Subject: Self-driving scrubber-dryer for lobbies and corridors

Hello,

We clean offices, clinics and stations and can't fill our night shifts. We need a floor scrubber-dryer that wets, scrubs and dries hard floors in one pass. A cleaner pushes it round a route once; after that it drives alone. We plan 400 a year.

It has to go through doorways 800 mm clear and share lifts with a person, so please keep it within 1,200 mm long and 1,350 mm high with everything shut. Dry mass is 180 kg at most, because we move it by van. It should scrub a path of at least 450 mm at 0.7 m/s or more, carry 40 litres of clean water and take back as much, and work three hours on a charge. Our sites have chargers for up to 30 V and 30 A DC. Ramps are up to 1:12.

People will be about. It must stop for them, stay off stairs, and have a stop control within reach from behind and from either side. We expect it to pass IEC 63327. Staff push the handle with up to 200 N and lean on it with 500 N. They fill it, empty it and change whatever wears on the floor without tools. Everything low down lives in dirty water and detergent.

Works cost should stay under 6,500 euros, with no more than 90,000 euros of tooling for the whole machine.

The maker is a mid-sized machinery works with sheet-metal, welding, machining, painting and assembly shops. It buys castings, mouldings, formed plastics, extrusions, rubber, springs and electronics from regular suppliers.

Regards,
Head of Equipment

# The design

**Two storeys on a short wheelbase**

I first size the load. Forty litres is 40 kg, and it only changes tanks, so the machine hardly gets lighter during a shift. I estimate 140 kg dry. A cautious sum of the pieces gives 155, so drives and brakes are worked at 195 kg laden, and tipping at the light figure.

A low, one-storey body is tempting. Tanks 330 high and 450 wide would need about 603 mm of length for both waters. Add 190 for the battery and 190 for electronics, then the safety edge in front and the drying tool behind, and I reach about 1,230 mm. That breaks the 1,200 limit. So the battery lies on a tray above the chassis, and both tanks stand on a shelf at 530 mm, one behind the other. Electronics hang on a bulkhead behind them. The price is a centre of mass that I estimate at 456 mm high and 144 ahead of the driven axle.

For the drive I compare one steered, driven front wheel with two driven rear wheels. On a 1:12 ramp the slope takes 159 N, rolling 38 N, and brushes and blades perhaps 120 N, 317 N in all. A front wheel would carry about 22 % of the weight there, 420 N, and would need a friction of 0.75. Two rear wheels carry the rest and need 0.21. Rear drive wins, with two bought castors in front.

Each 140 mm wheel then needs 317 × 0.07 / 2 = 11 N m. A 0.75 N m motor through a 32:1 reducer gives 0.75 × 32 × 0.9 = 21.6 N m. The driver caps the peak at the reducer's 45 N m. At 0.8 m/s the wheel turns at 109 rpm. With 700 N on a wheel, the outer 6004 bearing sees 700 × 51.5 / 24 = 1.5 kN, and 350 N sideways at the tyre's foot can add 350 × 70 / 24 = 1.0 kN. Its static rating is about 5 kN. The wheel sits on a 1:10 cone, and a 1 N m spring-applied brake sits on the motor shaft. Left and right drives share every piece.

**Keeping brushes and blades on the floor**

One 512 mm disc would cover the path, but castors and wheel motors leave less than 400 mm between them. Two 254 mm discs side by side fit and scrub 512 mm. They stand 258 apart, which leaves a 4 mm strip that splayed bristles must reach.

The deck hangs on parallel arms, so it stays level, and rises 56 mm. Its estimated 15.5 kg presses the brushes down. The actuator lies on the arms' diagonal and needs at worst 152 × 189 / 60 = 479 N of its 750. A 20 mm slot in the rod's eye lets the deck float. Lowered, deck or squeegee can still rise about 41 mm, against some 27 that the squeegee needs at the foot of a ramp.

The squeegee uses the same arms, pins and actuator. Its curved front blade is 592 wide, 40 more than the scrubbed path on each side. Its guide rollers stand out 307 mm from the middle, past the bumper at 285, so I let the whole tool swing 35° each way when it meets a door frame. Two springs centre it. The floor's drag turns it too, and I expect it to cover the wet track only in turns of 1 m radius or more. The route therefore drives lanes four apart; before a tighter turn the water is shut off and the deck raised.

Arms, deck and squeegee are stainless. Brushes hold by magnets, blades, guide rollers and the felt pads' plates by thumb screws, and the squeegee by two knobs in open slots, so it also breaks away on a blow.

**Where the tooling money goes**

At 400 a year, 90,000 euros rules out injection moulds for covers this large; one or two would use it up. I form the covers from 4 mm ABS over simple tools and rout the openings. Painted 1.5 mm steel needs no tools, but about 1.9 m² of upper body would weigh 22 kg instead of 8.

The frame is S235 sheet, mostly 3 and 4 mm, cut by laser, bent, welded and powder-coated. It needs no dedicated tools, and most screw holes come with the blanks. Turned aluminium and steel serve the drives.

The tanks are rotationally moulded HDPE with 6 mm walls. The blower can pull 12 kPa, which puts 0.012 × 450 × 495 = 2.7 kN on a broad wall. Two grooves and a moulded tie through the middle stiffen it; how far it still bows is to be tested. The handle is rotationally moulded too. Leaning with 500 N on its bow gives about 5 MPa in the hollow roots, even if the two posts between bow and rear frame carried nothing.

**Power, and stopping on a wet floor**

Eight lithium iron phosphate cells charge at 29.2 V, which suits the 30 V chargers; twelve would not. The 25.6 V, 100 Ah pack holds 2,560 Wh.

A safety scanner looks through a slot round the nose, over 270°. The front cliff sensors meet the floor more than 700 mm ahead of the castors. From full speed I reckon on 80 mm while the brakes close in 0.1 s, then 145 mm at 2.2 m/s², 225 in all. But the driven tyres roll where the brushes have just wetted the floor. At only 0.7 m/s² the distance grows to 540 mm, still short of the edge if sensors and controller answer within 0.2 s, as each 0.1 s adds 80 mm; their delay has to be worked out. Stop buttons sit on the rear pad and in a pocket on each side, and a foam edge leads the bumper.

**Leads, hoses and the order of work**

The harness runs in two ducts under the tank shelf and rises behind the bulkhead. Leads to the deck and the squeegee hang in loops; the squeegee actuator's lead swings in a lined slot in the chassis. The 35 mm suction hose is 980 long, for elbows that stand at most 850 apart.

Frame, lifts and wheel drives come first, then skirts, battery, tanks and electronics, then the covers and, last, brushes and squeegee. The battery slides out to the right once that side panel is off. The clean tank is filled and the recovery tank opened under the lid, and both drain through hand-turned cocks at the rear.

**Check against the brief**

- Doorway 800: met, 614 mm wide running straight. At a swing stop the squeegee reaches about 450 mm from the middle, so doors must be taken straight.
- Length 1,200: met, about 1,020 mm, and 1,060 with the squeegee swung.
- Height 1,350: met, 1,200 mm over the stop button with the lid shut.
- Mass 180 kg: 140 to 155 estimated; to be weighed.
- Path 450: met at 512 mm, but for the strip between the brushes, which is to be tested.
- Speed 0.7 m/s: met by the gearing, 0.8.
- Water 40 l: the clean tank holds about 40.1 to its shoulder (42.3 less grooves, tie and rounded edges), and the recovery tank about as much below its float switch; to be measured.
- Three hours: 2,560 / 750 = 3.4 h; the 750 W mean is an estimate, to be tested. With the drives at 35 A throughout and the controls at their full 8 A it would be only 100 / 43 = 2.3 h. So the mean must prove to be under 2,560 / 3 = 853 W, or the battery has to grow.
- Chargers: met, 29.2 V against 30, through a socket rated for 30 V and 30 A.
- Ramps 1:12: torque met; grip on a wet ramp to be tested. With only 0.7 m/s² of braking it wouldn't stop going down, as the slope pulls with 9.81 / 12 = 0.82. So the computer marks each ramp while the route is taught, and 8 m before it the water is shut off and the deck raised. Raising takes up to 25 / 3.5 = 7.1 s, in which the robot runs 5.7 m; after 0.4 m more the driven tyres have left the wet track, and they roll the last 1.9 m on dry floor. Where a route starts nearer to a ramp, the deck stays up until it is past. The ramp stays unscrubbed, and so do up to 8 m before it and, while the deck comes down again, up to 5.7 m beyond it.
- Handle: missed, because the machine can tip backward under it. Its strength under 500 N of leaning and 200 N of push is to be tested; the sum above covers the hollow section, not the plastic round its screws. A backward pull of 140 × 9.81 × 0.144 / 1.06 = 187 N lifts the nose. I expect the squeegee's castors to catch it at about 11°. Staff may pull as hard as they push, with 200 N. With the nose up a 1:12 ramp, leaning on the bow, 292 mm behind the axle, lifts it too: 500 × (0.292 + 1.06 / 12) = 190 N m against 140 × 9.81 × (0.144 − 0.456 / 12) = 146. So the frame needs anti-tip wheels behind the driven axle that catch it sooner and hold both loads; their height and place, clear of ramps and the swinging squeegee, have to be worked out.
- Stop controls: met, one about 160 mm ahead of the handle's bow and one 610 mm up on each side. Stopping for people and at stairs: to be tested on wet floors.
- Pushed round a route once, then driving alone: not shown. Up a ramp the laden machine takes 159 + 38 = 197 N of the 200 before the reducers' drag, so help from the motors has to be worked out, and the route software with it.
- IEC 63327: to be tested.
- No tools: met for filling, emptying, brushes, blades, guide rollers and the felt pads behind the blades' ends. Socket screws would ask for hex keys at the rollers and pads, so both have knurled ones, and the felt is changed with its plate. Missed for the tyres and the castors, which need hex keys or spanners. Could your workshop change these with tools?
- Dirty water and detergent: mostly stainless, plastics and coated metal low down; to be tested. Bare aluminium, blackened steel and zinc plating would be the first to corrode there, so the brush hubs and castors are stainless, and the drives' housings and reducers are painted outside, with seats and joint faces masked. The lifts' actuators still have bare aluminium cases, and the squeegee's swing stops zinc-plated sleeves: the cases must be painted, and the sleeves become stainless.
- Cost and tooling: not costed, so neither the 6,500 euros nor the 90,000 is shown; pieces and tools have to be priced. Formed covers, laser-cut sheet, and arms, pins, actuators and drives that repeat all serve them.

The model that follows doesn't have the anti-tip wheels, nor the painted actuator cases and stainless sleeves. The wheels and the tests of grip on ramps and of stopping for people and at stairs hold up its release, because people could be hurt there.

design.py (build123d, millimetres) builds the pieces and their assembly, and ends with product, the parts list, where each made piece names the folder of its shop programs. Its other words: bodies: what moves as one, the first standing still; joins: how the copies of a body hold; joints: a tree, each at 0 in the pose drawn; stops: copies that meet at the end of a range; loops: pins that close a linkage; couples: gears, screws, belts and cables; rolls: how it runs on the floor; springs: their two ends; cables: drawn only; order: each copy with the way it comes from, and how far; show: about six seconds of the product at work; along: threaded on before the wire is fixed; carries: the load of its use; yearly: how many are made in a year; spec: the ratings, loads, sizes and flows of such a product; drives: what moves each axis; tools: tool points with their payload. Part 1 of 6:

FILE: design.py
"""Autonomous floor scrubber-dryer. The nose points to -x, and the robot's left side to -y."""

import functools
import math

from build123d import *


LOW = (Align.CENTER, Align.CENTER, Align.MIN)
HIGH = (Align.CENTER, Align.CENTER, Align.MAX)
SIDES = (-1, 1)  # left, right; the right side mirrors the left
FAR = 1500  # longer than any piece

# ---------------------------------------------------------------- covers
WALL = 4  # formed ABS
DRAFT = 2.5
SEAM, BOND = 0.5, 0.12  # gap between two covers, and under one that is bonded on
HALF = 270  # half the width of the upper body
BOW = 1000  # radius of the nose, seen from above
NOSE_CORNER = 90
NOSE_ROWS = ((290, -318), (550, -309), (800, -290), (1060, -249))  # height, x of the nose
SHELL_SEAM = -60  # the front shell meets the side panels, mostly under the chevron band
REAR_R, REAR_X = 140, 328  # rear corners: radius, and where they begin
TAIL = REAR_X + REAR_R
DOOR_HALF, DOOR_TOP = 138, 1007  # rear cover: it draws out under the handle, and a fixed header stands above it
BELT = 260  # top of the bumper band
SLOT_TOP, SLOT_END = 308, (32, 78)  # lidar slot: its ceiling, and x of its slanted end
BROW, BROW_TILT = (-275, 982), 19.7  # the silver covers' upper edge at the nose, and how it rises
SHOULDER = ((SHELL_SEAM, 1059), (24, 1078), (141, 1100), (277, 1116), (REAR_X, 1120))  # and along the side
EAVES = SHOULDER[-1][1]
POD = dict(x=-313, z=856, wide=150, high=165, r=26, flare=26)  # upper camera pod
SNOUT = dict(x=-336, z=445, wide=112, high=135, r=26, flare=12)  # lower camera pod
RECESS = dict(y=142, z=478, wide=142, high=100, r=22, deep=22, flare=10)  # one on each side of it
SUNK = (4.5, 9.1)  # hole and countersink for M4
BLEND = 3  # least radius on a forming tool
UPPER_PANE, LOWER_PANE, PANE_T = (128, 143, 16), (88, 62, 14), 3  # camera windows: wide, high, corner
UPPER_EYE, LOWER_EYE, EYE_HOLE = 896, 420, (74, 36, 8)  # heights of the cameras, and their openings
CLIFF_EYE, CLIFF_HOLE = 815, (96, 24, 6)  # for the front cliff sensors, behind the upper window
CHEVRON = ((166, BELT + 1, 0), (166, 333, 55), (-139, 530, 110), (-68, 982, 130), (277, 1054, 0), (355, 1054, 0),
           (355, 966, 0), (326, 947, 0), (118, 878, 50), (36, 599, 60), (420, 308, 25), (420, BELT + 1, 0))  # x, z, radius
STRIP, STRIP_W, DIFFUSER_T = ((120, 394, 0), (-111, 544, 84), (-44, 961, 104), (238, 1021, 0)), 28, 3  # light strip
DIFFUSER_SLOT = STRIP_W + 2 * BOND  # slot and diffuser are both routed, which keeps the bond line between them
BAND_SCREW = (198, 299)
LEAD_PLUG = 10.5  # hole that passes the M8 plug of a lead
PANEL_MAGNETS, MAGNET_D = ((250, 345), (60, 535), (-20, 640), (20, 850), (150, 945)), 20  # under the chevron band
POCKET = dict(x=288, z=624, wide=84, high=104, r=14, deep=38, rim=7, wall=2)
SIDE_SONAR, FLANK_SONAR, CORNER_SONAR = (279, 510), (-174, 589), (37, 590)  # x and z; at the corner, angle and z
SONAR_D = 18  # the sensors' barrels
REAR_SONARS = ((-111, 330), (111, 330))  # y and z; their 60 degree cones cover the robot's width from 330 behind the rear cover
HOOD_X, HOOD_Z, HOOD_R = 277, 1055, 140  # the dark band round the tail, above the handle
HANDLE = dict(x=268, low=945, high=1034, rise_low=18, rise_high=12, thick=32, r=198, tail=542, edge=8, wall=3)
HANDLE_SCREWS = ((288, 1012), (310, 1017), (288, 978), (310, 984))
HANDLE_GROOVES, HANDLE_GROOVE = (((282, 1026), "high"), ((282, 961), "low")), (58, 3, 0.8)  # along the root's edges; length, width, depth
HANDLE_POSTS, POST_D = ((-80, 1045), (80, 1045)), 18  # they carry the bow on the rear frame
SLEEVE_HOLE, SLEEVE_ACCESS, SLEEVE_FLANGE = 9.2, 14, 1.5  # steel sleeves carry the screws' load past the plastics
POST_L = HANDLE["tail"] - HANDLE["thick"] - TAIL + WALL
POST_OUTSIDE = [(POST_D / 2 - 0.5, POST_L), (POST_D / 2, POST_L - 0.5), (POST_D / 2, 0.5), (POST_D / 2 - 0.5, 0)]
POST_INSIDE = [(SLEEVE_HOLE / 2, POST_L), (SLEEVE_HOLE / 2, POST_L - WALL), (3.3, POST_L - WALL), (3.3, 0)]
BUMPER = dict(nose=-366, half=285, tail=483, corner=108, rear=154, low=186, tilt=2.2, draft=2.5, edge=9)  # in two halves that go on from the sides
SKIRT = dict(nose=-357, half=278, corner=101, low=70, top=234, seam=-150)  # in three pieces
SKIRT_CUT = ((268, SKIRT["low"], 16), (287, 136, 30), (425, 196, 0))  # it rises behind the wheel
SKIRT_SCREW = (-130, 130)
LAMP_Z, LAMP_H, LAMP_T, LAMP_END = 152, 30, 3, 12  # corner lamps
LAMP_TAILS, LAMP_DROP = (95, 40), 16  # their lengths along the nose and the flank; they dip toward the nose
EDGE_Z, EDGE_H, EDGE_DEEP, EDGE_CORNER = 88, 24, 45, 120  # foam safety edge: it leads the bumper band by 36, and by 27 at the corners
EDGE_T, EDGE_TAIL, EDGE_END, EDGE_SCREW = 12, 4, -133, (-141, 86)  # on the flank it tapers to a screwed tail
DECK_AT, DECK_TILT = (50, 0, 1107), 9  # the top surround's flat deck rises toward the rear
CROWN = dict(nose=(-328, -286), tail=(405, 401), half=265, deep=85, corner=92, rear=136, edge=14, flank=-120)  # x at its rim, at its deck
HATCH = (-8, 434, 392, 40)  # opening under the lid: middle, length, width, corner
SEAL_SQUEEZE = 2.2  # of the foam seal round the surround's tail
LID_TAB = (-272, 40, 90, 12)  # a finger lifts the lid's nose here: middle, length, width, corner
LID = dict(nose=-274, tail=232, half=246, corner=80, rear=24, lip=4, slope=40, high=33, dome=2600, edge=10, flap=30)
LID_FIELD = dict(x=-15, z=26, long=370, wide=290, r=105, rise=2.5, slope=68)  # shallow raised field on the dome
PAD = dict(x=338, long=86, wide=350, r=26, high=17, slope=15, edge=7, rim=5)
HINGE_X, HINGE_Y, HINGE_PITCH, HINGE_AXIS = 264, 140, 30, 6.5  # lid hinges, on the deck
HINGE_PLATE = (14, 46, 5)  # tapped, and bonded under the deck
LID_SUNK = 0.4  # the heads of the lid's screws stay clear of the deck
STOP_HOLE, STOP_DROP, STOP_Y = 22.5, -14, -108  # stop buttons
RESET_Y, RELEASE_Y, RESET_HOLE = 112, 143, 16.25  # reset and brake release buttons
SCREEN_Y, SCREEN_HOLE = 10, (48, 160, 5)
DOOR_FIELD = dict(z=800, wide=196, high=262, r=24, rise=10, slope=25)  # raised field with the vents
VENTS, VENT_HOLE, VENT_FACE = ((22, 738), (22, 862)), 92, 116  # louvred filters
DRAIN_AT, STRAINER_AT, ISOLATOR_AT, CHARGE_AT = (-54, 340), (24, 340), (100, 620), (-95, 620)  # on the rear frame, so that the cover comes off without them
PORT_D, PORT_PITCH, PORT_PLATE = 40, 58, (46, 72, 12)
DRAIN_OUT, DRAIN_BARB, DRAIN_CLIPS, DRAIN_TOP = 33, 46, (560, 955), 990  # the drain hose stands in clips on the rear cover, its cap above the highest water level
DOOR_SCREWS = [(y, z) for y in (-112, 112) for z in (285, 520, 720, 985)]
HEADER_SCREWS = ((-112, 1022), (112, 1022))
BUMPER_SCREWS = [(x, side * y) for side in SIDES for x, y in ((-334, 44), (-326, 130))]  # in the lidar slot
TAIL_SCREWS = [(side * y, 234) for side in SIDES for y in (25, 70)]  # through the band's tail
NOSE_SCREWS = [(y, z) for y in (-16, 16) for z in (122, 156)]  # between the safety edge and the bumper band
SKIRT_MAGNETS = ((-110, 218), (90, 218), (295, 218))  # under the bumper band: with its two screws out, a side skirt slides down and frees the wheel
CROWN_SCREWS = [(x, y) for x in (-80, 60, 200) for y in (-227, 227)]  # under the lid
TAP_STRIP, TAP_PITCH, EYE_STRIPS, CLIFF_STRIP = (56, 10, 5), 40, (-24, 24), 796  # bonded in the front shell; cameras and cliff bracket are screwed to them from behind
EYE_SCREWS, CLIFF_SCREWS = ([(way * TAP_PITCH / 2, z) for z in heights for way in SIDES] for heights in (EYE_STRIPS, [CLIFF_STRIP]))
SENSOR_BACK, CAMERA_DEEP = WALL + TAP_STRIP[2], 26
LAMP_ANGLE, EDGE_LEAD_Y = 48, 60  # holes behind the lenses and the safety edge
HINGE_SCREWS, LID_SCREWS = ([(HINGE_X + way * HINGE_PITCH / 2, side * HINGE_Y + dy * HINGE_PITCH / 2) for side in SIDES for dy in SIDES] for way in (1, -1))
PORTS = (STRAINER_AT, ISOLATOR_AT, CHARGE_AT)  # the drain cock's plate lies crosswise
PORT_SCREWS = [(y, z + way * PORT_PITCH / 2) for y, z in PORTS for way in SIDES] + [(DRAIN_AT[0] + way * PORT_PITCH / 2, DRAIN_AT[1]) for way in SIDES]
LUG, LUG_Y, LUG_HEIGHTS = (25, 25, 20), 250, (400, 620, 770)  # blocks bonded in the front shell

# ---------------------------------------------------------------- frame
PLATE, SHEET, THIN = 4, 3, 2  # each is bent with an inside radius of its thickness
FLOOR = BELT - WALL  # top of the chassis plate
UNDER = FLOOR - PLATE
INNER = HALF - WALL  # the side frames lie against the covers
CHASSIS_NOSE, CHASSIS_SIDE, CHASSIS_LIP = SKIRT["nose"] + WALL + 0.3, SKIRT["half"] - WALL, 206
LINER = ((48, -INNER + SHEET), (-234, 0), (48, INNER - SHEET))  # the slot's back wall leaves the lidar 270 degrees
CEILING = SLOT_TOP + 1
LIDAR_X, LIDAR_D, LIDAR_BOX, LIDAR_PITCH = -270, 62, 80, (50, 96)
FRAME_REAR, FRAME_LIP = 324, 232
FRAME_WINDOWS = ((235, 295, 380, 475), (15, 195, 570, 810), (225, 295, 720, 810), (60, 290, 838, 898))
BATTERY_WINDOW, ACCESS = (-42, 190, 325, 499), 12  # the battery slides out through it; holes for a straight driver
SHELF, SHELF_FRONT, BULKHEAD_X, BULKHEAD_TOP = 530, -218, 268, 1062
RIB, RIB_Y, RIB_ENDS = (4, 25), 207, (-210, 225)  # flat bars under the shelf
RAIL = dict(front=-98, rear=250, inner=213, web=245, deep=100)
WAYS = {"brush": (-104, 72, 22), "nose": (-150, 50, 14), "actuator": (-179, 0, 14), "wheel": (183, 128, 14), "cliff": (332, 166, 14)}  # for cables through the chassis: x, y, radius
SQUEEGEE_WAY, EXHAUST_WAY, FLUSH_WAY = 260, (389, -136), (437, STRAINER_AT[0])
SQUEEGEE_SLOT, TRIM_WALL, TRIM_LIP = (124, 44), 1.5, 3  # the squeegee actuator's lead swings in this slot, which an edge trim lines
BACK_X, BACK_HALF = TAIL - WALL, 130  # rear frame
BACK_WING = dict(half=157, angle=7, low=290, high=1000)  # its flanges, behind the side panels' rear edges
BACK_WINDOWS = ((0, 455, 196, 140), (0, 605, 120, 100), (0, 805, 204, 250))  # y, z, wide, high; a hand reaches the fuses and plugs, and the board's cover comes out
CLEAR_HOLE = {3: 3.4, 4: 4.5, 5: 5.5, 6: 6.6, 8: 9}  # ISO 273
BACK_FEET, BACK_TOPS = ((440, -100), (440, 100)), ((296, -40), (296, 40))

# ---------------------------------------------------------------- wheel drive
AXLE_X, WHEEL_D, WHEEL_W, RIM_D = 250, 140, 45, 118
AXLE_Z, DRIVE_Y = WHEEL_D / 2, 204  # a drive's own z runs outward from its bracket's outer face
DRIVE_D, DRIVE_PCD, NOSE_D = 84, 70, 52
RATIO, MOTOR_NM, MOTOR_PEAK_NM, GEAR_EFFICIENCY, TOP_SPEED = 32, 0.75, 2.1, 0.9, 800
REDUCER_NM = 45  # the driver limits the current to this
MOUNT_DEPTH, MOUNT_ANGLES, REDUCER_ANGLES = 16, (0, 60, 120, 180, 240, 300), (30, 150, 210, 330)
BIG_BEARING, SMALL_BEARING = (20, 42, 12), (10, 19, 5)  # 6004 and 6800: bore, outside, width
BIG_BEARINGS, SEAL_Z, REDUCER_Z, REDUCER_L = (-5, -29), 16, -32, 44
WHEEL_Z, HUB_Z, NUT_Z = 6, 18, 40
TAPER, TAPER_END = 10, NUT_Z - 2  # the nut draws the wheel onto a 1:10 cone, which carries the torque; the key only backs it up
HUB_BORE, NUT_BORE, CONE_FOOT, CONE_TIP = (9.7 - (z - HUB_Z) / TAPER / 2 for z in (HUB_Z, NUT_Z, HUB_Z - 1, TAPER_END))  # radii along it
MOTOR_Z = REDUCER_Z - REDUCER_L  # the motor's own z runs inward from here
MOTOR_L, MOTOR_WALL, STATOR_Z, MOTOR_PCD, CAP_PCD, BRAKE_PCD = 42, 8, 18, 48, 77, 48
BRAKE_Z, BRAKE_L, ENCODER_L, CAP_L, PLUG_THREAD = 48, 29, 9, 52, 20
PLUG_AT = (0, -19)  # off the cap's centre: the left socket stands high and the right one low, with 24 between their nuts for fingers
LEAD_R, LEAD_HOLE, LEAD_D, LEAD_ANGLES = 30, 5.5, 2.8, (0, 20, 40, 60)  # three phases of 2.5 mm2 and the Hall leads, each in a bush of its own
SMALL_BEARINGS, QUARTERS, THIRDS, ENCODER_ANGLES = (3, 40), (45, 135, 225, 315), (90, 210, 330), (30, 150, 270)
AXLE_KEYS, MOTOR_KEYS = ((-41.5, 14), (27.5, 18.4)), ((-13, 8), (53, 8))  # middle of each keyway, and the shaft's diameter there
BIG_KEY, SMALL_KEY, BRUSH_KEY = (5, 18, 3), (2, 8, 1.2), (6, 20, 3.5)  # DIN 6885 A: width, length, depth in the shaft
# Turned outlines: (radius, z) from one end to the other.
HUB_OUTSIDE = [(NOSE_D / 2 - 1, SEAL_Z), (NOSE_D / 2, SEAL_Z - 1), (NOSE_D / 2, -PLATE), (DRIVE_D / 2 - 0.5, -PLATE), (DRIVE_D / 2, -PLATE - 0.5), (DRIVE_D / 2, REDUCER_Z + 0.5), (DRIVE_D / 2 - 0.5, REDUCER_Z)]
HUB_INSIDE = [(18, SEAL_Z), (17.5, SEAL_Z - 0.5), (17.5, SEAL_Z - 7), (16.5, SEAL_Z - 7), (16.5, 7), (21, 7), (21, REDUCER_Z + 0.7), (21.7, REDUCER_Z)]
AXLE_OUTSIDE = [(5, 50), (6, 49), (6, TAPER_END), (CONE_TIP, TAPER_END), (CONE_FOOT, HUB_Z - 1), (10.005, HUB_Z - 2), (10.005, BIG_BEARINGS[0]), (12.5, BIG_BEARINGS[0]),
                (12.5, BIG_BEARINGS[1] + 12), (10.005, BIG_BEARINGS[1] + 12), (10.005, BIG_BEARINGS[1] + 0.5), (9.5, BIG_BEARINGS[1]), (6.99, BIG_BEARINGS[1]), (6.99, -51.5), (6.5, -52)]
WHEEL_OUTSIDE = [(RIM_D / 2 - 1, WHEEL_Z + WHEEL_W), (RIM_D / 2 - 0.05, WHEEL_Z + WHEEL_W - 1), (RIM_D / 2 - 0.05, WHEEL_Z + 1), (RIM_D / 2 - 1, WHEEL_Z)]
WHEEL_INSIDE = [(49, WHEEL_Z + WHEEL_W), (47.5, WHEEL_Z + WHEEL_W - 1), (37, WHEEL_Z + WHEEL_W - 1), (35.5, WHEEL_Z + WHEEL_W - 2), (22.5, WHEEL_Z + WHEEL_W - 2), (22, WHEEL_Z + WHEEL_W - 2.5),  # rings on its face
                (22, NUT_Z), (NUT_BORE, NUT_Z), (HUB_BORE, HUB_Z), (51, HUB_Z), (53, HUB_Z - 2), (53, WHEEL_Z)]
MOTOR_OUTSIDE = [(DRIVE_D / 2 - 0.5, MOTOR_L), (DRIVE_D / 2, MOTOR_L - 0.5), (DRIVE_D / 2, 0.5), (DRIVE_D / 2 - 0.5, 0), (19.98, 0), (19.98, -2), (19.5, -2.5)]
MOTOR_INSIDE = [(35.5, MOTOR_L), (35.02, MOTOR_L - 0.5), (35.02, STATOR_Z), (34, STATOR_Z), (34, MOTOR_WALL), (9.9, MOTOR_WALL), (9.5, MOTOR_WALL - 0.4), (9.5, SMALL_BEARINGS[0]), (8, SMALL_BEARINGS[0]), (8, -2.5)]
SHAFT_OUTSIDE = [(3.5, 86), (3.99, 85.5), (3.99, 45), (4.6, 45), (5.003, 44.6), (5.003, SMALL_BEARINGS[1]), (6.2, SMALL_BEARINGS[1]), (6.2, 30), (19.5, 30), (19.98, 29.5), (19.98, STATOR_Z - 2), (21.5, STATOR_Z - 2),
                 (21.5, 13.5), (6.2, 13.5), (6.2, MOTOR_WALL), (5.003, MOTOR_WALL), (5.003, 3.4), (4.6, 3), (3.99, 3), (3.99, -19.5), (3.5, -20)]
END_OUTSIDE = [(DRIVE_D / 2 - 0.5, BRAKE_Z), (DRIVE_D / 2, BRAKE_Z - 0.5), (DRIVE_D / 2, MOTOR_L), (35, MOTOR_L), (35, MOTOR_L - 1.5), (34.5, MOTOR_L - 2)]
END_INSIDE = [(8, BRAKE_Z), (8, 45.1), (9.5, 45.1), (9.5, MOTOR_L - 1.6), (9.9, MOTOR_L - 2)]
CAP_OUTSIDE = [(33, BRAKE_Z + CAP_L), (34.5, BRAKE_Z + CAP_L - 1.5), (34.5, BRAKE_Z + 4), (DRIVE_D / 2 - 0.5, BRAKE_Z + 4), (DRIVE_D / 2, BRAKE_Z + 3.5), (DRIVE_D / 2, BRAKE_Z)]
CAP_INSIDE = [(0, BRAKE_Z + CAP_L - 4), (32.5, BRAKE_Z + CAP_L - 4), (32.5, BRAKE_Z + 0.5), (33, BRAKE_Z)]
CASTOR_X, CASTOR_Y, BEAM_HALF, BEAM_W, BEAM_LIP = -255, 150, 200, 88, 45
CASTOR_H, CASTOR_D, CASTOR_TRAIL, CASTOR_PITCH = 100, 75, 30, (60, 60)

# ---------------------------------------------------------------- lifts: deck and squeegee share arms, pins and actuator
ARM_L, ARM_H, ARM_TILT, ARM_HEIGHTS = 170, 22, 9.5, (145, 205)  # the arms swing as far above level as below
ARM_RUN, ARM_RISE = ARM_L * math.cos(math.radians(ARM_TILT)), ARM_L * math.sin(math.radians(ARM_TILT))
ARM_GAP, LIFT = ARM_HEIGHTS[1] - ARM_HEIGHTS[0], 2 * ARM_RISE
ARM_HALF, CHEEK, CHEEK_REACH, PIN_HOLE, EYE_W = 32.4, 38, 28, 10.2, 14
ARM_EAR, ARM_FORK, ARM_WAIST = 14, (126, 38), (64, 7)  # from a pin to the web; its fork's depth and width; the cut-back's length and distance from the pins' line
CLOSED, OPENED = (math.hypot(ARM_RUN, ARM_GAP + way * ARM_RISE) for way in (-1, 1))  # the actuator lies on the diagonal
STROKE, ACTUATOR_N, ACTUATOR_SPEED = OPENED - CLOSED, 750, 3.5
FLOAT = 20  # slot in the rod's eye; the rod runs out 25, which leaves the tool 41 to rise, and the foot of a 1:12 ramp asks 27
DECK_PIVOT, SQUEEGEE_PIVOT, SWING_X, SWING = -205, 226, 175, 35
TOOL_TOP = 75  # deck plate and squeegee carrier, when they are down
PIN_OUTSIDE = [(4.4, CHEEK + 5), (4.97, CHEEK + 4.4), (4.97, -CHEEK), (7.5, -CHEEK), (7.5, -CHEEK - 2.5), (7, -CHEEK - 3)]
PIN_GROOVE = (4.8, CHEEK + 0.7, CHEEK + 1.8)  # DIN 471 10 x 1
SPACER_L, SHORT_SPACER_L = 18.8, 6.6
# Two springs hold the squeegee's upper front pin at the end of its slots with 420 N. Under a foot they give, and after 10.4 of the slots the raised squeegee stands on its castors.
RELIEF, RELIEF_Y, RELIEF_BOLT, RELIEF_HOLE = 12, 20, 110, 10.5
RELIEF_SPRING = dict(wire=3, outer=18, coils=14, rate=15, free=78, fitted=64)
SWING_LOW, SWING_TOP, SWING_BUSH = 114, 245, (20, 23, 16.5, 30, 1.5)  # bush: bore, outside, length, flange and its thickness
SWING_FOOT, SWING_COLLAR = SWING_LOW - SWING_BUSH[4], SWING_TOP + SWING_BUSH[4] + 1
DOUBLER, DOUBLER_T = (162, 232, 88), 6  # on the chassis, round the swing pin and its stops: from x, to x, half width
SWING_OUTSIDE = [(5, FLOOR + 18.5), (6, FLOOR + 17.5), (6, UNDER), (16, UNDER), (16, SWING_COLLAR), (9.97, SWING_COLLAR), (9.97, SWING_FOOT + 0.8), (9.2, SWING_FOOT)]
BUFFER_D, BUFFER_CORE, BUFFER_L, BUFFER_AT = 20, 14, 30, 55
# Two springs pull against each other and centre the squeegee with 0.5 N m a degree, so that it covers the wet track in turns of 1 m radius or more.
# Lanes are driven four apart to keep to that; before a tighter turn the water is shut off and the deck raised.
SPRING_HOLE, SPRING_POST_Y, SPRING_Z = (78, 46, 5), 182, SWING_TOP - 3 * PLATE + SHEET / 2  # hole: from the swing axis, diameter
SPRING_WIRE, SPRING_D, SPRING_FREE, SPRING_GROOVE = 2.5, 19, 106, 6  # mean diameter; free length, which is 33 less than the fitted one

# ---------------------------------------------------------------- brush deck
BRUSH_X, BRUSH_Y, BRUSH_D, BRUSH_H, BRUSH_RPM, BRUSH_NM = -30, 129, 254, 42, 170, 8
DECK_R, GUARD_WALL, GUARD_H, GUARD_DRAFT, BRUSH_PCD, DRIVE_PIN_PCD = 130, 3, 52, 4, 80, 52
NOZZLE_AT, GUARD_SCREWS = (-108, 82), [(x, y) for x in (-100, 100) for y in (-150, 0, 150)]
BRUSH_HUB_OUTSIDE = [(18.5, 28), (19, 27.5), (19, 10), (34.5, 10), (35, 9.5), (35, 0.5), (34.5, 0)]
BRUSH_HUB_INSIDE = [(10.5, 28), (10, 27.5), (10, 0.5), (10.5, 0)]

# ---------------------------------------------------------------- squeegee
SQUEEGEE_HALF, SQUEEGEE_TOP, WALL_LOW = 296, TOOL_TOP - PLATE, 17  # the walls are flat bar 50 x 4
FRONT_ARC, REAR_ARC = (481.5, 671), (523, 505)  # each wall's leading face: x at the middle, radius
BLADE_T, BLADE_H, BAND_T, BAND_H = 3, 64, 1.5, 22
EDGE_BREAK, BAR_EDGE = 0.3, 0.5  # a hand changes the blades, so cut edges are broken, and walls and bands are of round-edge stock
BAND_Z = BLADE_H / 2  # a worn blade is turned over
BLADE_SCREW_Y, NOTCH_Y, NOTCH = (-262, -160, -75, 75, 160, 262), (-240, -180, -120, -40, 40, 120, 180, 240), (6, 8)
BLADE_HOLE, SINK = CLEAR_HOLE[4], 3  # under its weight the squeegee sinks onto its support wheels, and the blades fold back
# Strips along the walls: arc, distance behind its leading face, thickness, lower and upper edge, half length.
FRONT_WALL, REAR_WALL = ((arc, 0, PLATE, WALL_LOW, SQUEEGEE_TOP - PLATE, SQUEEGEE_HALF - short) for arc, short in ((FRONT_ARC, 0), (REAR_ARC, 2)))
FRONT_BLADE, REAR_BLADE = ((wall[0], out, BLADE_T, 0, BLADE_H, wall[5]) for wall, out in ((FRONT_WALL, -BLADE_T), (REAR_WALL, PLATE)))
FRONT_BAND, REAR_BAND = ((wall[0], out, BAND_T, BAND_Z - BAND_H / 2, BAND_Z + BAND_H / 2, wall[5] - 4) for wall, out in ((FRONT_WALL, -BLADE_T - BAND_T), (REAR_WALL, PLATE + BLADE_T)))
SUCTION_X, SUCTION_D, SUCTION_WALL, SPOUT_LOW, SPOUT_L, KNOB_AT = 504, 35, 1.5, 14, 79, (499, 80)
ELBOW = dict(outer=41, bore=SUCTION_D - 2, first=16, radius=22, last=22)  # swivel elbows at both ends of the suction hose
POST_FACE, WEAR_T, CARRIER_TOP = SQUEEGEE_PIVOT + ARM_RUN + CHEEK_REACH, 1.5, 160  # the carrier hangs on the post's rear face
ROLL_Z, ROLL_ARM, ROLL, ROLL_HOLE = 95, 52, 3, 8.2  # it rolls with the floor about one screw, and a second one above runs in a slot
PITCH_PLAY = 4  # an eye bolt moves the upper pin so far each way in its slots, which tilts the blades by 3.8 degrees
BAFFLE_Y, BAFFLE_T = 270, 2  # plates that close the channel's ends
ROLLER_D, ROLLER_W, GUIDE_AT = 50, 19, (428, 282)
SUPPORT_AT, SUPPORT_D, SUPPORT_H, SUPPORT_TRAIL, SUPPORT_STEM = (565, 115), 40, 52, 14, 30  # swivel castors; two nuts set the height of each
ROLLER_OUTSIDE = [(ROLLER_D / 2 - 3, ROLLER_W), (ROLLER_D / 2, ROLLER_W - 3), (ROLLER_D / 2, 3), (ROLLER_D / 2 - 3, 0)]
ROLLER_INSIDE = [(4.1, ROLLER_W), (4.1, 0)]
WING_REAR, WING_OUT, WING_IN = 540, 300, 186  # flat plates that wipe the trails of the squeegee's ends
MOP_T, WING_Y, WING_GAP, WING_RISER, WING_REACH, WING_PITCH = 6, 211, 18, 56, 21, 32  # a riser reaches over the blade onto the top
WING_Z = SINK - 0.5 + MOP_T

# ---------------------------------------------------------------- water and air
# The clean tank holds 40 l to its shoulder, and the recovery tank as much below its float switch. A neck is x, length, width, corner and height.
TANK = dict(wide=450, high=495, wall=6, edge=14, groove=12, rear=263, gap=5, neck_foot=6, neck_edge=8)
TANKS = {"clean": dict(long=212, r=26, neck=(0, 100, 100, 50, 45)), "recovery": dict(long=258, r=20, neck=(15, 172, 332, 30, 60))}
DIRTY_X, CLAMP_X = TANK["rear"] - TANKS["recovery"]["long"] / 2, TANK["rear"] - TANKS["recovery"]["long"] - TANK["gap"] / 2
CLEAN_X, TANK_TOP = CLAMP_X - (TANK["gap"] + TANKS["clean"]["long"]) / 2, SHELF + TANK["high"]
FILLER_TOP, MOUTH_TOP = (TANK["high"] + TANKS[name]["neck"][4] for name in ("clean", "recovery"))
TANK_GROOVES, WATER_KG = (125, 345), 40
TANK_TIE = dict(z=235, d=56, draft=4, edge=14)  # a moulded tube ties the broad walls together against the vacuum
FILLER_D, MOUTH_X, MOUTH = 80, TANKS["recovery"]["neck"][0], (112, 250, 10)  # openings in the necks
COVER, COVER_T, GASKET_T, GASKET_SQUEEZED, INSERT_D = (156, 316, 22), 8, 6, 4, 7
COVER_SCREWS = [(MOUTH_X + x, y) for x in (-50, 50) for y in (-146, 146)]
# The spill tray hangs 11 or more over tanks and clamp, and its collars slide on the necks, so a tank may be 1 % taller or shorter.
TRAY = dict(front=-180, low=1036, slope=2, long=436, wide=394, r=36, draft=3, wall=3, nose=-192, tail=276, half=212)  # its floor falls toward the front; then its flange
NECK_PLAY, COLLAR_W, COLLAR_GRIP, COLLAR_T = 5, 15, 3, 8  # round a neck: the tray's opening, a collar's outer edge, how far its hole is undersize, and its thickness
TRAY_DRAIN = dict(y=-60, d=12, bore=9)  # in the front wall, its bore level with the floor
CLEAN_OUTLET, DIRTY_OUTLET = (-38, -110, 20), (70, -88, 32)  # under a tank: x, y, diameter
PIPE_Y, PIPE_Z, PIPE_END = 56, 970, 486  # it runs straight out, above the electronics
PIPE_FLANGE, PIPE_PITCH, ORIFICE = (72, 48, 14), 56, 1  # at 0.11 l/min a nozzle's orifice takes 0.4 m of head, so both brushes get the same water
BLOWER_Y, BLOWER_Z, BLOWER_PCD, EXHAUST_D, EXHAUST_DROP = -70, 978, 164, 32, 45
TANK_PORTS, PORT_HOLE = ((PIPE_Y, PIPE_Z), (BLOWER_Y, BLOWER_Z)), SUCTION_D + 6  # in the recovery tank's rear wall
BASKET = dict(y=42, wide=148, deep=144, lip=11, ear=3, rear=50, sheet=1)
CLAMP_L, ROD_Y, ROD_L = 88, 226, 530  # the rods stand in the notches between the tanks
LEVEL_D, LOW_LEVEL, HIGH_LEVEL, FLOAT_HOLE = 18, (-104, -72), (210, 930), 23  # a sensor in the shelf; a float switch in the tank's right wall, 10 below where the ball shuts

# ---------------------------------------------------------------- bought units: (length, width, height), place
BATTERY, BATTERY_X, BATTERY_Z = (190, 430, 165), 62, BATTERY_WINDOW[2] + THIN
BATTERY_EAR, BATTERY_SCREWS = (27, 3, 48), ((174, 344), (174, 366))  # at its right end: length, thickness, height; x and z
EAR = 12  # mounting ears; the screws stand in their middle
UNITS = {"Wheel driver": ((140, 100, 34), (-88, 615)), "Motor driver": ((140, 100, 44), (88, 615)), "Computer": ((170, 120, 50), (-115, 770)),
         "Safety relay": ((70, 124, 48), (165, 925)), "Converter": ((44, 80, 30), (-182, 905))}  # on the bulkhead: y, z
PLUG_BOX, PLUG_BOX_AT = (104, 40, 20), (238, 865)  # upright, on each side of the bulkhead
M8_PITCH, M8_SOCKET, M8_GRIDS = 20, (10, 6), {"Plug box": (5, 2), "Nose plug box": (2, 4), "Safety relay": (3, 6)}  # every lead has a socket of its own: diameter and height; how many along and across
BOARD, BOARD_T, BOARD_AT, BOARD_PITCH, STANDOFF = (160, 100), 1.6, (100, 770), (150, 90), 10
BOARD_COVER = dict(half=86, above=56, below=62, deep=68, r=12, draft=3, wall=3, flange=16)  # open at the bottom, where all leads leave
PLUG_PITCH, PLUG_ROW, PLUG_COLUMN = 14, 41, 70
LOWER_PLUGS = ("squeegee actuator", "deck actuator", "low level", "left cliff", "left lamp", "valve", "right lamp", "right cliff", "pump")
PLUGS = {**{name: ((k - 4.5) * PLUG_PITCH, -PLUG_ROW) for k, name in enumerate(LOWER_PLUGS)},  # on the board
         **{name: (k * PLUG_PITCH, PLUG_ROW) for name, k in (("left strip", -4.5), ("supply", -2.5), ("high level", -0.5), ("relay", 2.5), ("right strip", 4.5))},
         "computer": (-PLUG_COLUMN, 20), "drivers": (-PLUG_COLUMN, -18), "sonars": (PLUG_COLUMN, 0)}
FLOOR_UNITS = {"Main fuse": ((76, 34, 32), (340, 208)), "Contactor": ((64, 56, 62), (345, 120)), "Control fuse": ((40, 20, 24), (318, 68)), "Precharge": ((40, 24, 30), (388, 68)),
               "Brake release": ((76, 48, 45), (340, -208))}  # on the chassis: x, y
CEILING_UNITS = {"Nose plug box": ((40, 84, 20), (-254, -136)), "Pump": ((60, 120, 62), (-130, 175)), "Water valve": ((36, 40, 66), (-258, 136))}  # on the slot's ceiling: x, y
DUCT_ENDS, DUCT_H, DUCTS = (-30, 215), 30, {"Right duct": (120, 100), "Left duct": (40, -160)}  # under the shelf: width, y
CLIFF, CLIFF_LENS = (32, 20, 14), 9
# All four cliff sensors meet the floor 30 outside the tyres: the front ones 770 ahead of the castors, and the robot stops from full speed in 225;
# the rear ones 119 behind the axle, and it backs at 0.2 m/s with the squeegee raised and centred, and stops in 30.
CLIFF_BRACKET = dict(foot=787, knee=808, half=48, long=66)
CLIFF_DIP, CLIFF_SPLAY, FRONT_CLIFF = 50, 13, (36, 28)  # along the bracket, and y
CLIFF_TAB = dict(x=360, y=238, z=205, wide=36, low=168)  # under the chassis, with a rear sensor's middle at z
BRACKET_HALF = 60


# ================================================================ outlines and bodies that several pieces share
def tan(degrees):
    return math.tan(math.radians(degrees))


def polar(radius, degrees):
    return radius * math.cos(math.radians(degrees)), radius * math.sin(math.radians(degrees))


def round_off(before, corner, after, radius):
    """Start, middle and end of the arc that rounds a corner."""
    if not radius:
        return [corner]
    a, b = (before - corner).normalized(), (after - corner).normalized()
    half = math.acos(a.dot(b)) / 2
    return [corner + a * (radius / math.tan(half)), corner + (a + b).normalized() * (radius / math.sin(half) - radius), corner + b * (radius / math.tan(half))]


def outline(corners):
    """A closed outline through corners (x, y) or (x, y, radius)."""
    points = [Vector(*c[:2]) for c in corners]
    arcs = [round_off(points[k - 1], points[k], points[(k + 1) % len(points)], sum(c[2:])) for k, c in enumerate(corners)]
    with BuildSketch() as sketch:
        with BuildLine():
            for before, arc in zip(arcs[-1:] + arcs, arcs):
                if (arc[0] - before[-1]).length > 1e-6:
                    Line(before[-1], arc[0])
                if len(arc) > 1:
                    ThreePointArc(*arc)
        make_face()
    face = sketch.face()
    return face if face.normal_at().Z > 0 else -face


def across(face):
    """An outline in x and z, drawn out right through the robot."""
    with BuildPart() as prism:
        with BuildSketch(Plane.XZ):
            add(face)
        extrude(amount=FAR, both=True)
    return prism.part


def span(x0, x1, y0, y1, z0, z1):
    """The box between these planes."""
    return Solid.make_box(x1 - x0, y1 - y0, z1 - z0, Plane((x0, y0, z0)))


def plan(nose, tail, half, corner, rear=0, inset=0.0, flank=None):
    """The robot from above: a bowed nose and round corners. flank: the x at which drafted flanks reach the full width."""
    slope = tan(DRAFT) if flank else 0
    width = [(x, half - inset + (x - (flank or 0)) * slope) for x in (nose - 20, tail - inset)]
    if flank and rear:  # behind that point the flanks run parallel
        width[1:] = [(flank, half - inset, BOW - inset), (tail - inset, half - inset)]
    with BuildSketch() as sketch:
        add(outline([(x, -y, *r) for x, y, *r in width] + width[::-1]))
        with Locations((nose + BOW, 0)):
            Circle(BOW - inset, mode=Mode.INTERSECT)
        corners = sketch.vertices().sort_by(Axis.X)
        fillet(corners[:2], corner - inset)
        if rear:
            fillet(sketch.vertices().sort_by(Axis.X)[-2:], rear - inset)
    return sketch.sketch


def flared(plane, wide, high, r, length, flare, inset=0.0):
    """A rounded rectangle on plane that widens by the angle flare as it runs back behind the plane."""
    with BuildPart() as block:
        for depth in (inset, length):
            grow = depth * tan(flare) - inset / math.cos(math.radians(flare))
            with BuildSketch(plane.offset(-depth)):
                RectangleRounded(wide + 2 * grow, high + 2 * grow, r + grow)
        loft()
    return block.part


def facing_front(x, y, z):
    return Plane((x, y, z), x_dir=(0, -1, 0), z_dir=(-1, 0, 0))


def facing_rear(x, y, z):
    return Plane((x, y, z), x_dir=(0, 1, 0), z_dir=(1, 0, 0))


def facing_side(side, x, out, z):
    return Plane((x, side * out, z), x_dir=(-side, 0, 0), z_dir=(0, side, 0))


def on_sides(out, spots):
    return [facing_side(side, x, out, z) for side in SIDES for x, z in spots]


def nose_at(z):
    """x of the nose at height z."""
    return sum(x * math.prod((z - b) / (a - b) for b, _ in NOSE_ROWS if b != a) for a, x in NOSE_ROWS)


def corner_centre(nose, half, corner, flank):
    """Centre of the right front corner, and the angle from the nose at which it begins."""
    y = half - corner
    for _ in range(6):
        begins = math.degrees(math.asin(y / (BOW - corner)))
        x = nose + BOW - polar(BOW - corner, begins)[0]
        y = half + (x - flank) * tan(DRAFT) - corner / math.cos(math.radians(DRAFT))
    return x, y, begins


def on_corner(side, nose, half, corner, flank, angle, z, lean=0.0):
    """A plane that touches a front corner, angle degrees round from the nose."""
    x, y, _ = corner_centre(nose, half, corner, flank)
    dx, dy = polar(1, angle)
    return Plane((x - corner * dx, side * (y + corner * dy), z), x_dir=(-side * dy, -dx, 0), z_dir=(-dx, side * dy, lean * dx))


def flank_body(half, rear, low, top, front, inset=0.0):
    """The left half of an upright body with a flat side and a round rear corner."""
    with BuildPart() as body:
        with BuildSketch(Plane.XY.offset(low)):
            add(outline([(front, 0), (front, inset - half), (REAR_X + rear - inset, inset - half, rear - inset), (REAR_X + rear - inset, 0)]))
        extrude(amount=top - low)
    return body.part


def is_sharp(part, edge):
    normals = [face.normal_at(edge @ 0.5) for face in part.faces() if edge in face.edges()]
    return normals[0].dot(normals[-1]) < 0.9


def mirrored(part):
    with BuildPart() as other:
        add(mirror(part, Plane.XZ, mode=Mode.PRIVATE))
    return other.part


def sunk():
    """A countersunk hole for an ISO 10642 M4 screw, at the places that are current."""
    CounterSinkHole(SUNK[0] / 2, SUNK[1] / 2, depth=3 * WALL, counter_sink_angle=90)


def bent(path, t):
    """The section of a bent sheet. path is one face; the metal lies to its right, and each bend has an inside radius of t."""
    points = [Vector(*p) for p in path]
    ways = [(b - a).normalized() for a, b in zip(points, points[1:])]
    one, other = [], []
    for point, a, b in zip(points, ways[:1] + ways, ways + ways[-1:]):
        turn = a.cross(b).Z
        radii = (0, 0) if abs(turn) < 1e-9 else (t, 2 * t) if turn > 0 else (2 * t, t)
        far = point + Vector(a.Y + b.Y, -a.X - b.X) * (t / (1 + a.dot(b)))
        one.append((point.X, point.Y, radii[0]))
        other.append((far.X, far.Y, radii[1]))
    return outline(one + other[::-1])


def drawn_out(section, plane, start, end):
    """A section on plane, drawn out along the plane's normal."""
    with BuildPart() as prism:
        with BuildSketch(plane.offset(start)):
            add(section)
        extrude(amount=end - start)
    return prism.part


def turned(outside, inside=None):
    """A round piece about z, from its outer and inner outlines."""
    inside = inside or [(0, outside[0][1]), (0, outside[-1][1])]
    if inside[0][0] == 0 and inside[0][1] != outside[0][1]:
        inside = [(0, outside[0][1])] + inside
    with BuildPart() as piece:
        with BuildSketch(Plane.XZ):
            add(outline(outside + inside[::-1]))
        revolve(axis=Axis.Z)
    return piece.part


def ring(outer, inner, low, high):
    return turned([(outer / 2, high), (outer / 2, low)], [(inner / 2, high), (inner / 2, low)])


def circle_of(diameter, angles, z=0.0):
    return [(*polar(diameter / 2, a), z) for a in angles]


def pointing(origin, way, x_dir=None):
    """A place whose z points that way."""
    return Plane(origin, x_dir=x_dir or ((0, 1, 0) if abs(way[0]) > 0.99 else Vector(1, 0, 0) - Vector(way).normalized() * Vector(way).normalized().X), z_dir=way).location


def ears(size):
    """The two screws of a unit with ears."""
    return [(way * (size[0] + EAR) / 2, 0) for way in SIDES]


UP, DOWN, FORE, AFT = (0, 0, 1), (0, 0, -1), (-1, 0, 0), (1, 0, 0)
FLIP = Rot(180, 0, 0)
DECK = Location(DECK_AT, (0, -DECK_TILT, 0))
BUMPER_AT = Location((DECK_AT[0], 0, BUMPER["low"]), (0, -BUMPER["tilt"], 0))


# ================================================================ covers
def nose_plane(y, z):
    """A plane that touches the bowed nose."""
    turn = math.degrees(math.asin(y / BOW))
    dx, dy = polar(1, turn)
    return Plane((nose_at(z) + BOW * (1 - dx), y, z), x_dir=(-dy, -dx, 0), z_dir=(-dx, dy, 0))


def sonar_planes(side):
    """Where the corner sensor and the flank sensor of the front shell sit."""
    angle, z = CORNER_SONAR
    lean = (nose_at(z + 1) - nose_at(z - 1)) / 2
    corner = on_corner(side, nose_at(z), HALF, NOSE_CORNER, SHELL_SEAM, angle, z, lean)
    x, z = FLANK_SONAR
    flank = Plane((x, side * (HALF + (x - SHELL_SEAM) * tan(DRAFT)), z), x_dir=(-side, -tan(DRAFT), 0), z_dir=(-tan(DRAFT), side, 0))
    return corner, flank


@functools.cache
def nose_body(inset):
    """The front of the robot with its pods and recesses; inset by the wall it is the forming tool."""
    with BuildPart() as body:
        for z, x in NOSE_ROWS:
            with BuildSketch(Plane.XY.offset(z)):
                add(plan(x, SHELL_SEAM + 20 + inset, HALF, NOSE_CORNER, inset=inset, flank=SHELL_SEAM))
        loft()
        for side in SIDES:
            floor = nose_plane(side * RECESS["y"], RECESS["z"]).offset(-RECESS["deep"])
            shrink = 2 * RECESS["deep"] * tan(RECESS["flare"])
            scoop = flared(floor.reverse(), RECESS["wide"] - shrink, RECESS["high"] - shrink, RECESS["r"], 50, RECESS["flare"], -inset)
            scoop = scoop.fillet(BLEND + inset, scoop.faces().sort_by_distance(floor.offset(-inset).origin)[0].edges())
            add(scoop, mode=Mode.SUBTRACT)
            fillet(body.edges(Select.NEW), BLEND + WALL - inset)
        for pod in (POD, SNOUT):
            boss = flared(facing_front(pod["x"], 0, pod["z"]), pod["wide"], pod["high"], pod["r"], 65, pod["flare"], inset)
            add(boss.fillet(BLEND + WALL - inset, boss.faces().sort_by(Axis.X)[0].edges()))
            fillet(body.edges(Select.NEW), BLEND + inset)
    return body.part


def make_front_shell():
    with BuildPart() as shell:
        add(nose_body(0))
        add(nose_body(WALL), mode=Mode.SUBTRACT)
        ends = (BROW[0] - 100, SHELL_SEAM - 3 * SEAM)
        add(across(outline([(x, SLOT_TOP) for x in ends] + [(x, BROW[1] + (x - BROW[0]) * tan(BROW_TILT)) for x in ends[::-1]])), mode=Mode.INTERSECT)
        for pod, z in ((POD, UPPER_EYE), (SNOUT, LOWER_EYE)):
            with BuildSketch(facing_front(pod["x"], 0, z)):
                RectangleRounded(*EYE_HOLE)
            extrude(amount=-2 * WALL, mode=Mode.SUBTRACT)
        with BuildSketch(facing_front(POD["x"], 0, CLIFF_EYE)):
            RectangleRounded(*CLIFF_HOLE)
        extrude(amount=-2 * WALL, mode=Mode.SUBTRACT)
        with Locations(*[plane for side in SIDES for plane in sonar_planes(side)]):
            Cylinder(SONAR_D / 2, 4 * WALL, mode=Mode.SUBTRACT)
    return shell.part


def make_sensor_strip():
    with BuildPart() as strip:
        Box(*TAP_STRIP, align=HIGH)
        with GridLocations(TAP_PITCH, 0, 2, 1):
            Hole(1.5)
    return strip.part


def front_cliff_places():
    """On the bracket's flange; each sensor looks along its -x, down and a little outward."""
    flange = Location((POD["x"] + SENSOR_BACK, 0, CLIFF_BRACKET["knee"]), (0, -CLIFF_DIP, 0))
    return [flange * Pos(FRONT_CLIFF[0], side * FRONT_CLIFF[1]) * Rot(0, 0, -side * CLIFF_SPLAY) for side in SIDES]


def make_cliff_bracket():
    """Inside the upper pod."""
    b, x = CLIFF_BRACKET, POD["x"] + SENSOR_BACK
    run, rise = polar(b["long"], CLIFF_DIP)
    with BuildPart() as bracket:
        add(drawn_out(bent([(x, b["foot"]), (x, b["knee"]), (x + run, b["knee"] + rise)], PLATE), Plane.XZ, -b["half"], b["half"]))
        with Locations(*[facing_front(x, *spot) for spot in CLIFF_SCREWS]):
            Hole(CLEAR_HOLE[3] / 2, PLATE)
        with Locations(*front_cliff_places()), Locations(*ears(CLIFF)):
            Hole(2, PLATE)
    return bracket.part


def make_camera_window(wide, high, r):
    with BuildPart() as pane:
        with BuildSketch():
            RectangleRounded(wide, high, r)
        extrude(amount=PANE_T)
    return pane.part


def make_upper_window():
    return make_camera_window(*UPPER_PANE)


def make_lower_window():
    return make_camera_window(*LOWER_PANE)


def panel_outline():
    """The side panel from the side, with the end of the lidar slot."""
    with BuildSketch() as sketch:
        with BuildLine():
            Spline(SHOULDER)
            Polyline(SHOULDER[-1], (TAIL + 10, EAVES), (TAIL + 10, BELT + SEAM), (SLOT_END[1], BELT + SEAM), (SLOT_END[0], SLOT_TOP), (SHELL_SEAM, SLOT_TOP), SHOULDER[0])
        make_face()
        fillet(sketch.vertices().sort_by_distance((SLOT_END[0], SLOT_TOP, 0))[0], 10)
    return sketch.sketch


def header_outline(gap=0):
    """From the side: the fixed header reaches forward under the hood and the handle's roots. Side panels and chevron bands
    stop gap short of it, so that they come off with one screw and leave the handle on."""
    front, rear = HANDLE["x"] - 1 - gap, TAIL + 20
    low = [(x, DOOR_TOP + 2 * SEAM - gap + (x - TAIL) * tan(HANDLE["rise_low"])) for x in (front, rear)]
    return outline([(HOOD_X - gap, EAVES + 20), (HOOD_X - gap, HOOD_Z), (front, HANDLE["high"], 16 + gap), (*low[0], 16 + gap), low[1], (rear, EAVES + 20)])


def pocket_opening():
    with BuildSketch() as sketch:
        with Locations((POCKET["x"], POCKET["z"])):
            RectangleRounded(POCKET["wide"] + 1, POCKET["high"] + 1, POCKET["r"] + 0.5)
    return sketch.sketch

def make_left_side_panel():
    with BuildPart() as panel:
        add(flank_body(HALF, REAR_R, BELT, EAVES + 10, SHELL_SEAM))
        add(flank_body(HALF, REAR_R, BELT, EAVES + 10, SHELL_SEAM, WALL), mode=Mode.SUBTRACT)
        add(span(-FAR, FAR, -FAR, -DOOR_HALF - SEAM, 0, FAR), mode=Mode.INTERSECT)
        add(across(panel_outline()), mode=Mode.INTERSECT)
        add(across(pocket_opening()), mode=Mode.SUBTRACT)
        add(across(header_outline(2 * SEAM)), mode=Mode.SUBTRACT)
        with Locations(Plane.XZ.offset(HALF)):
            with Locations(*PANEL_MAGNETS):
                Hole(MAGNET_D / 2 + 0.05, 2 * WALL)
            with Locations(SIDE_SONAR):
                Hole(SONAR_D / 2, 2 * WALL)
            with Locations(BAND_SCREW):
                Hole(2.75, 2 * WALL)
            with Locations(STRIP[-1][:2]):  # the light strip's lead
                Hole(LEAD_PLUG / 2, 2 * WALL)
    return panel.part


def make_right_side_panel():
    return mirrored(make_left_side_panel())


def strip_outline(width):
    """A band of that width along the light strip, with round ends."""
    with BuildSketch() as sketch:
        with BuildLine() as path:
            Polyline([p[:2] for p in STRIP])
            for x, z, r in STRIP[1:-1]:
                fillet(path.vertices().sort_by_distance((x, z, 0))[0], r)
        SlotArc(path.wire(), width)
    return sketch.sketch


def chevron_outline():
    with BuildSketch() as sketch:
        add(outline(CHEVRON))
        add(header_outline(2 * SEAM), mode=Mode.SUBTRACT)
    return sketch.sketch


def make_left_chevron_band():
    with BuildPart() as band:
        add(flank_body(HALF + WALL, REAR_R + WALL, BELT, EAVES, -FAR))
        add(flank_body(HALF, REAR_R, BELT, EAVES, -FAR), mode=Mode.SUBTRACT)
        add(across(chevron_outline()), mode=Mode.INTERSECT)
        add(across(strip_outline(DIFFUSER_SLOT)), mode=Mode.SUBTRACT)
        with Locations(Plane.XZ.offset(HALF + WALL)):
            with Locations(BAND_SCREW):
                Hole(2.75, 2 * WALL)
    return band.part


def make_right_chevron_band():
    return mirrored(make_left_chevron_band())


def make_light_diffuser():
    with BuildPart() as diffuser:
        extrude(strip_outline(STRIP_W), DIFFUSER_T, dir=(0, 0, 1))
    return diffuser.part


def pocket_body(inset):
    """The side pocket's bowl, upside down on its rim, as it is formed; its mouth looks to -z."""
    p = POCKET
    shrink = 2 * p["deep"] * tan(DRAFT + 2)
    with BuildPart() as body:
        add(flared(Plane.XY.offset(p["deep"]), p["wide"] - shrink, p["high"] - shrink, p["r"] - shrink / 2, p["deep"] + inset, DRAFT + 2, inset))
        fillet(body.faces().sort_by(Axis.Z)[-1].edges(), 2 * BLEND - inset)
    return body.part


def make_side_pocket():
    p = POCKET
    with BuildPart() as pocket:
        with BuildSketch():
            RectangleRounded(p["wide"] + 2 * p["rim"], p["high"] + 2 * p["rim"], p["r"] + p["rim"])
        extrude(amount=-p["wall"])
        add(pocket_body(0))
        add(pocket_body(p["wall"]), mode=Mode.SUBTRACT)
        with Locations((0, STOP_DROP, p["deep"])):
            Hole(STOP_HOLE / 2, 2 * p["wall"])
    return pocket.part


def rear_body(inset, low, top):
    """The tail of the robot as the hood wraps it."""
    with BuildPart() as body:
        with BuildSketch(Plane.XY.offset(low)):
            back, r = TAIL + BOND + WALL - inset, HOOD_R - inset
            (x0, y0), (x1, y1) = ((x, HALF + WALL + 0.3 - inset + (REAR_X - x) * tan(DRAFT)) for x in (HOOD_X - 20, back))
            add(outline([(x0, -y0), (x1, -y1, r), (x1, y1, r), (x0, y0)]))
        extrude(amount=top - low)
    return body.part


def door_field(inset):
    f = DOOR_FIELD
    with BuildPart() as field:
        add(flared(facing_rear(TAIL + f["rise"], 0, f["z"]), f["wide"] - 20, f["high"], f["r"], f["rise"] + inset + 0.5, f["slope"], inset))
        fillet(field.faces().sort_by(Axis.X)[-1].edges(), BLEND + WALL - inset)
    return field.part


def door_openings():
    """Openings of the rear cover, in y and z; the drain hose passes the notch in its lower edge."""
    with BuildSketch() as sketch:
        with Locations((DRAIN_AT[0], BELT)):
            RectangleRounded(PORT_PLATE[1] + 2, 2 * (DRAIN_AT[1] + DRAIN_BARB + 6 - BELT), PORT_PLATE[2] + 1)
        with Locations(*PORTS):
            RectangleRounded(PORT_PLATE[0] + 2, PORT_PLATE[1] + 2, PORT_PLATE[2] + 1)
        with Locations((PIPE_Y, PIPE_Z)):
            Circle(PORT_HOLE / 2 + 6)
    return sketch.sketch


def vent_holes():
    with BuildSketch() as sketch:
        with Locations(*VENTS):
            RectangleRounded(VENT_HOLE, VENT_HOLE, 4)
    return sketch.sketch


def make_rear_cover():
    with BuildPart() as cover:
        add(span(TAIL - WALL, TAIL, -DOOR_HALF, DOOR_HALF, BELT + SEAM, DOOR_TOP))
        add(door_field(0))
        add(door_field(WALL), mode=Mode.SUBTRACT)
        with BuildSketch(facing_rear(TAIL - WALL, 0, 0)):
            add(door_openings())
            add(vent_holes())
        extrude(amount=30, mode=Mode.SUBTRACT)
        with Locations(*[facing_rear(TAIL, *at) for at in DOOR_SCREWS]):
            Hole(2.25, 2 * WALL)
        with Locations(*[facing_rear(TAIL, *at) for at in REAR_SONARS]):
            Hole(SONAR_D / 2 + 2, 2 * WALL)
    return cover.part


def make_rear_header():
    """A flat blank, bent round both rear corners."""
    with BuildPart() as tail:
        with BuildSketch(Plane.XY.offset(EAVES)):
            add(outline([(0, -HALF), (TAIL, -HALF, REAR_R), (TAIL, HALF, REAR_R), (0, HALF)]))
        extrude(amount=-EAVES)
    with BuildPart() as header:
        thicken([face & across(header_outline()) for face in tail.faces().filter_by(Plane.XY, reverse=True).sort_by(Axis.X)[1:]], -WALL)
        for places, d in (([facing_rear(TAIL, *spot) for spot in HEADER_SCREWS], CLEAR_HOLE[4]), ([facing_rear(TAIL, *spot) for spot in HANDLE_POSTS], POST_D + SEAM), (on_sides(HALF, HANDLE_SCREWS), SLEEVE_HOLE)):
            with Locations(*places):
                Hole(d / 2, 2 * WALL)
    return header.part


def make_shell_lug():
    """z = 0 bears on the side frame's lip; the bevelled +x face is bonded to the front shell."""
    wide, long, high = LUG
    with BuildPart() as lug:
        with BuildSketch(Plane.XZ):
            add(outline([(-wide, 0), (0, 0), (-long * tan(DRAFT), long), (-wide, long)]))
        extrude(amount=high / 2, both=True)
        with Locations(Plane((LUG_Y - INNER, 0, long))):
            Hole(3.3 / 2)
    return lug.part


def make_rear_hood():
    with BuildPart() as hood:
        add(rear_body(0, HOOD_Z, EAVES))
        add(rear_body(WALL, HOOD_Z, EAVES), mode=Mode.SUBTRACT)
        add(span(HOOD_X, FAR, -FAR, FAR, 0, FAR), mode=Mode.INTERSECT)
    return hood.part


def handle_body(inset):
    h = HANDLE
    root, half = h["x"] + inset, HALF + h["thick"]
    with BuildPart() as body:
        with BuildSketch(Plane.XY.offset(h["low"] - 10)):
            for d, mode in ((inset, Mode.ADD), (h["thick"] - inset, Mode.SUBTRACT)):
                add(outline([(0, d - half), (h["tail"] - d, d - half, h["r"] - d), (h["tail"] - d, half - d, h["r"] - d), (0, half - d)]), mode=mode)
        extrude(amount=200)
        low, high = ([(x, h[z] + (x - h["x"]) * tan(h["rise_" + z]) + way * inset / math.cos(math.radians(h["rise_" + z]))) for x in (root, h["tail"] + 10)] for z, way in (("low", 1), ("high", -1)))
        add(across(outline([(*low[0], 16 - inset), low[1], high[1], (*high[0], 16 - inset)])), mode=Mode.INTERSECT)
        fillet([edge for edge in body.edges() if is_sharp(body.part, edge)], h["edge"] - inset)
    return body.part


def handle_grooves():
    """In x and z; each runs along one edge of the root."""
    long, wide, _ = HANDLE_GROOVE
    with BuildSketch() as sketch:
        for spot, edge in HANDLE_GROOVES:
            with Locations(Pos(spot) * Rot(0, 0, HANDLE["rise_" + edge]) * Pos(long / 2 - wide / 2, 0)):
                SlotOverall(long, wide)
    return sketch.sketch


def handle_fixings():
    """On the handle's outer face: four screws at each root, and two in the bow."""
    return [facing_side(side, x, HALF + HANDLE["thick"], z) for side in SIDES for x, z in HANDLE_SCREWS] + [facing_rear(HANDLE["tail"], *spot) for spot in HANDLE_POSTS]
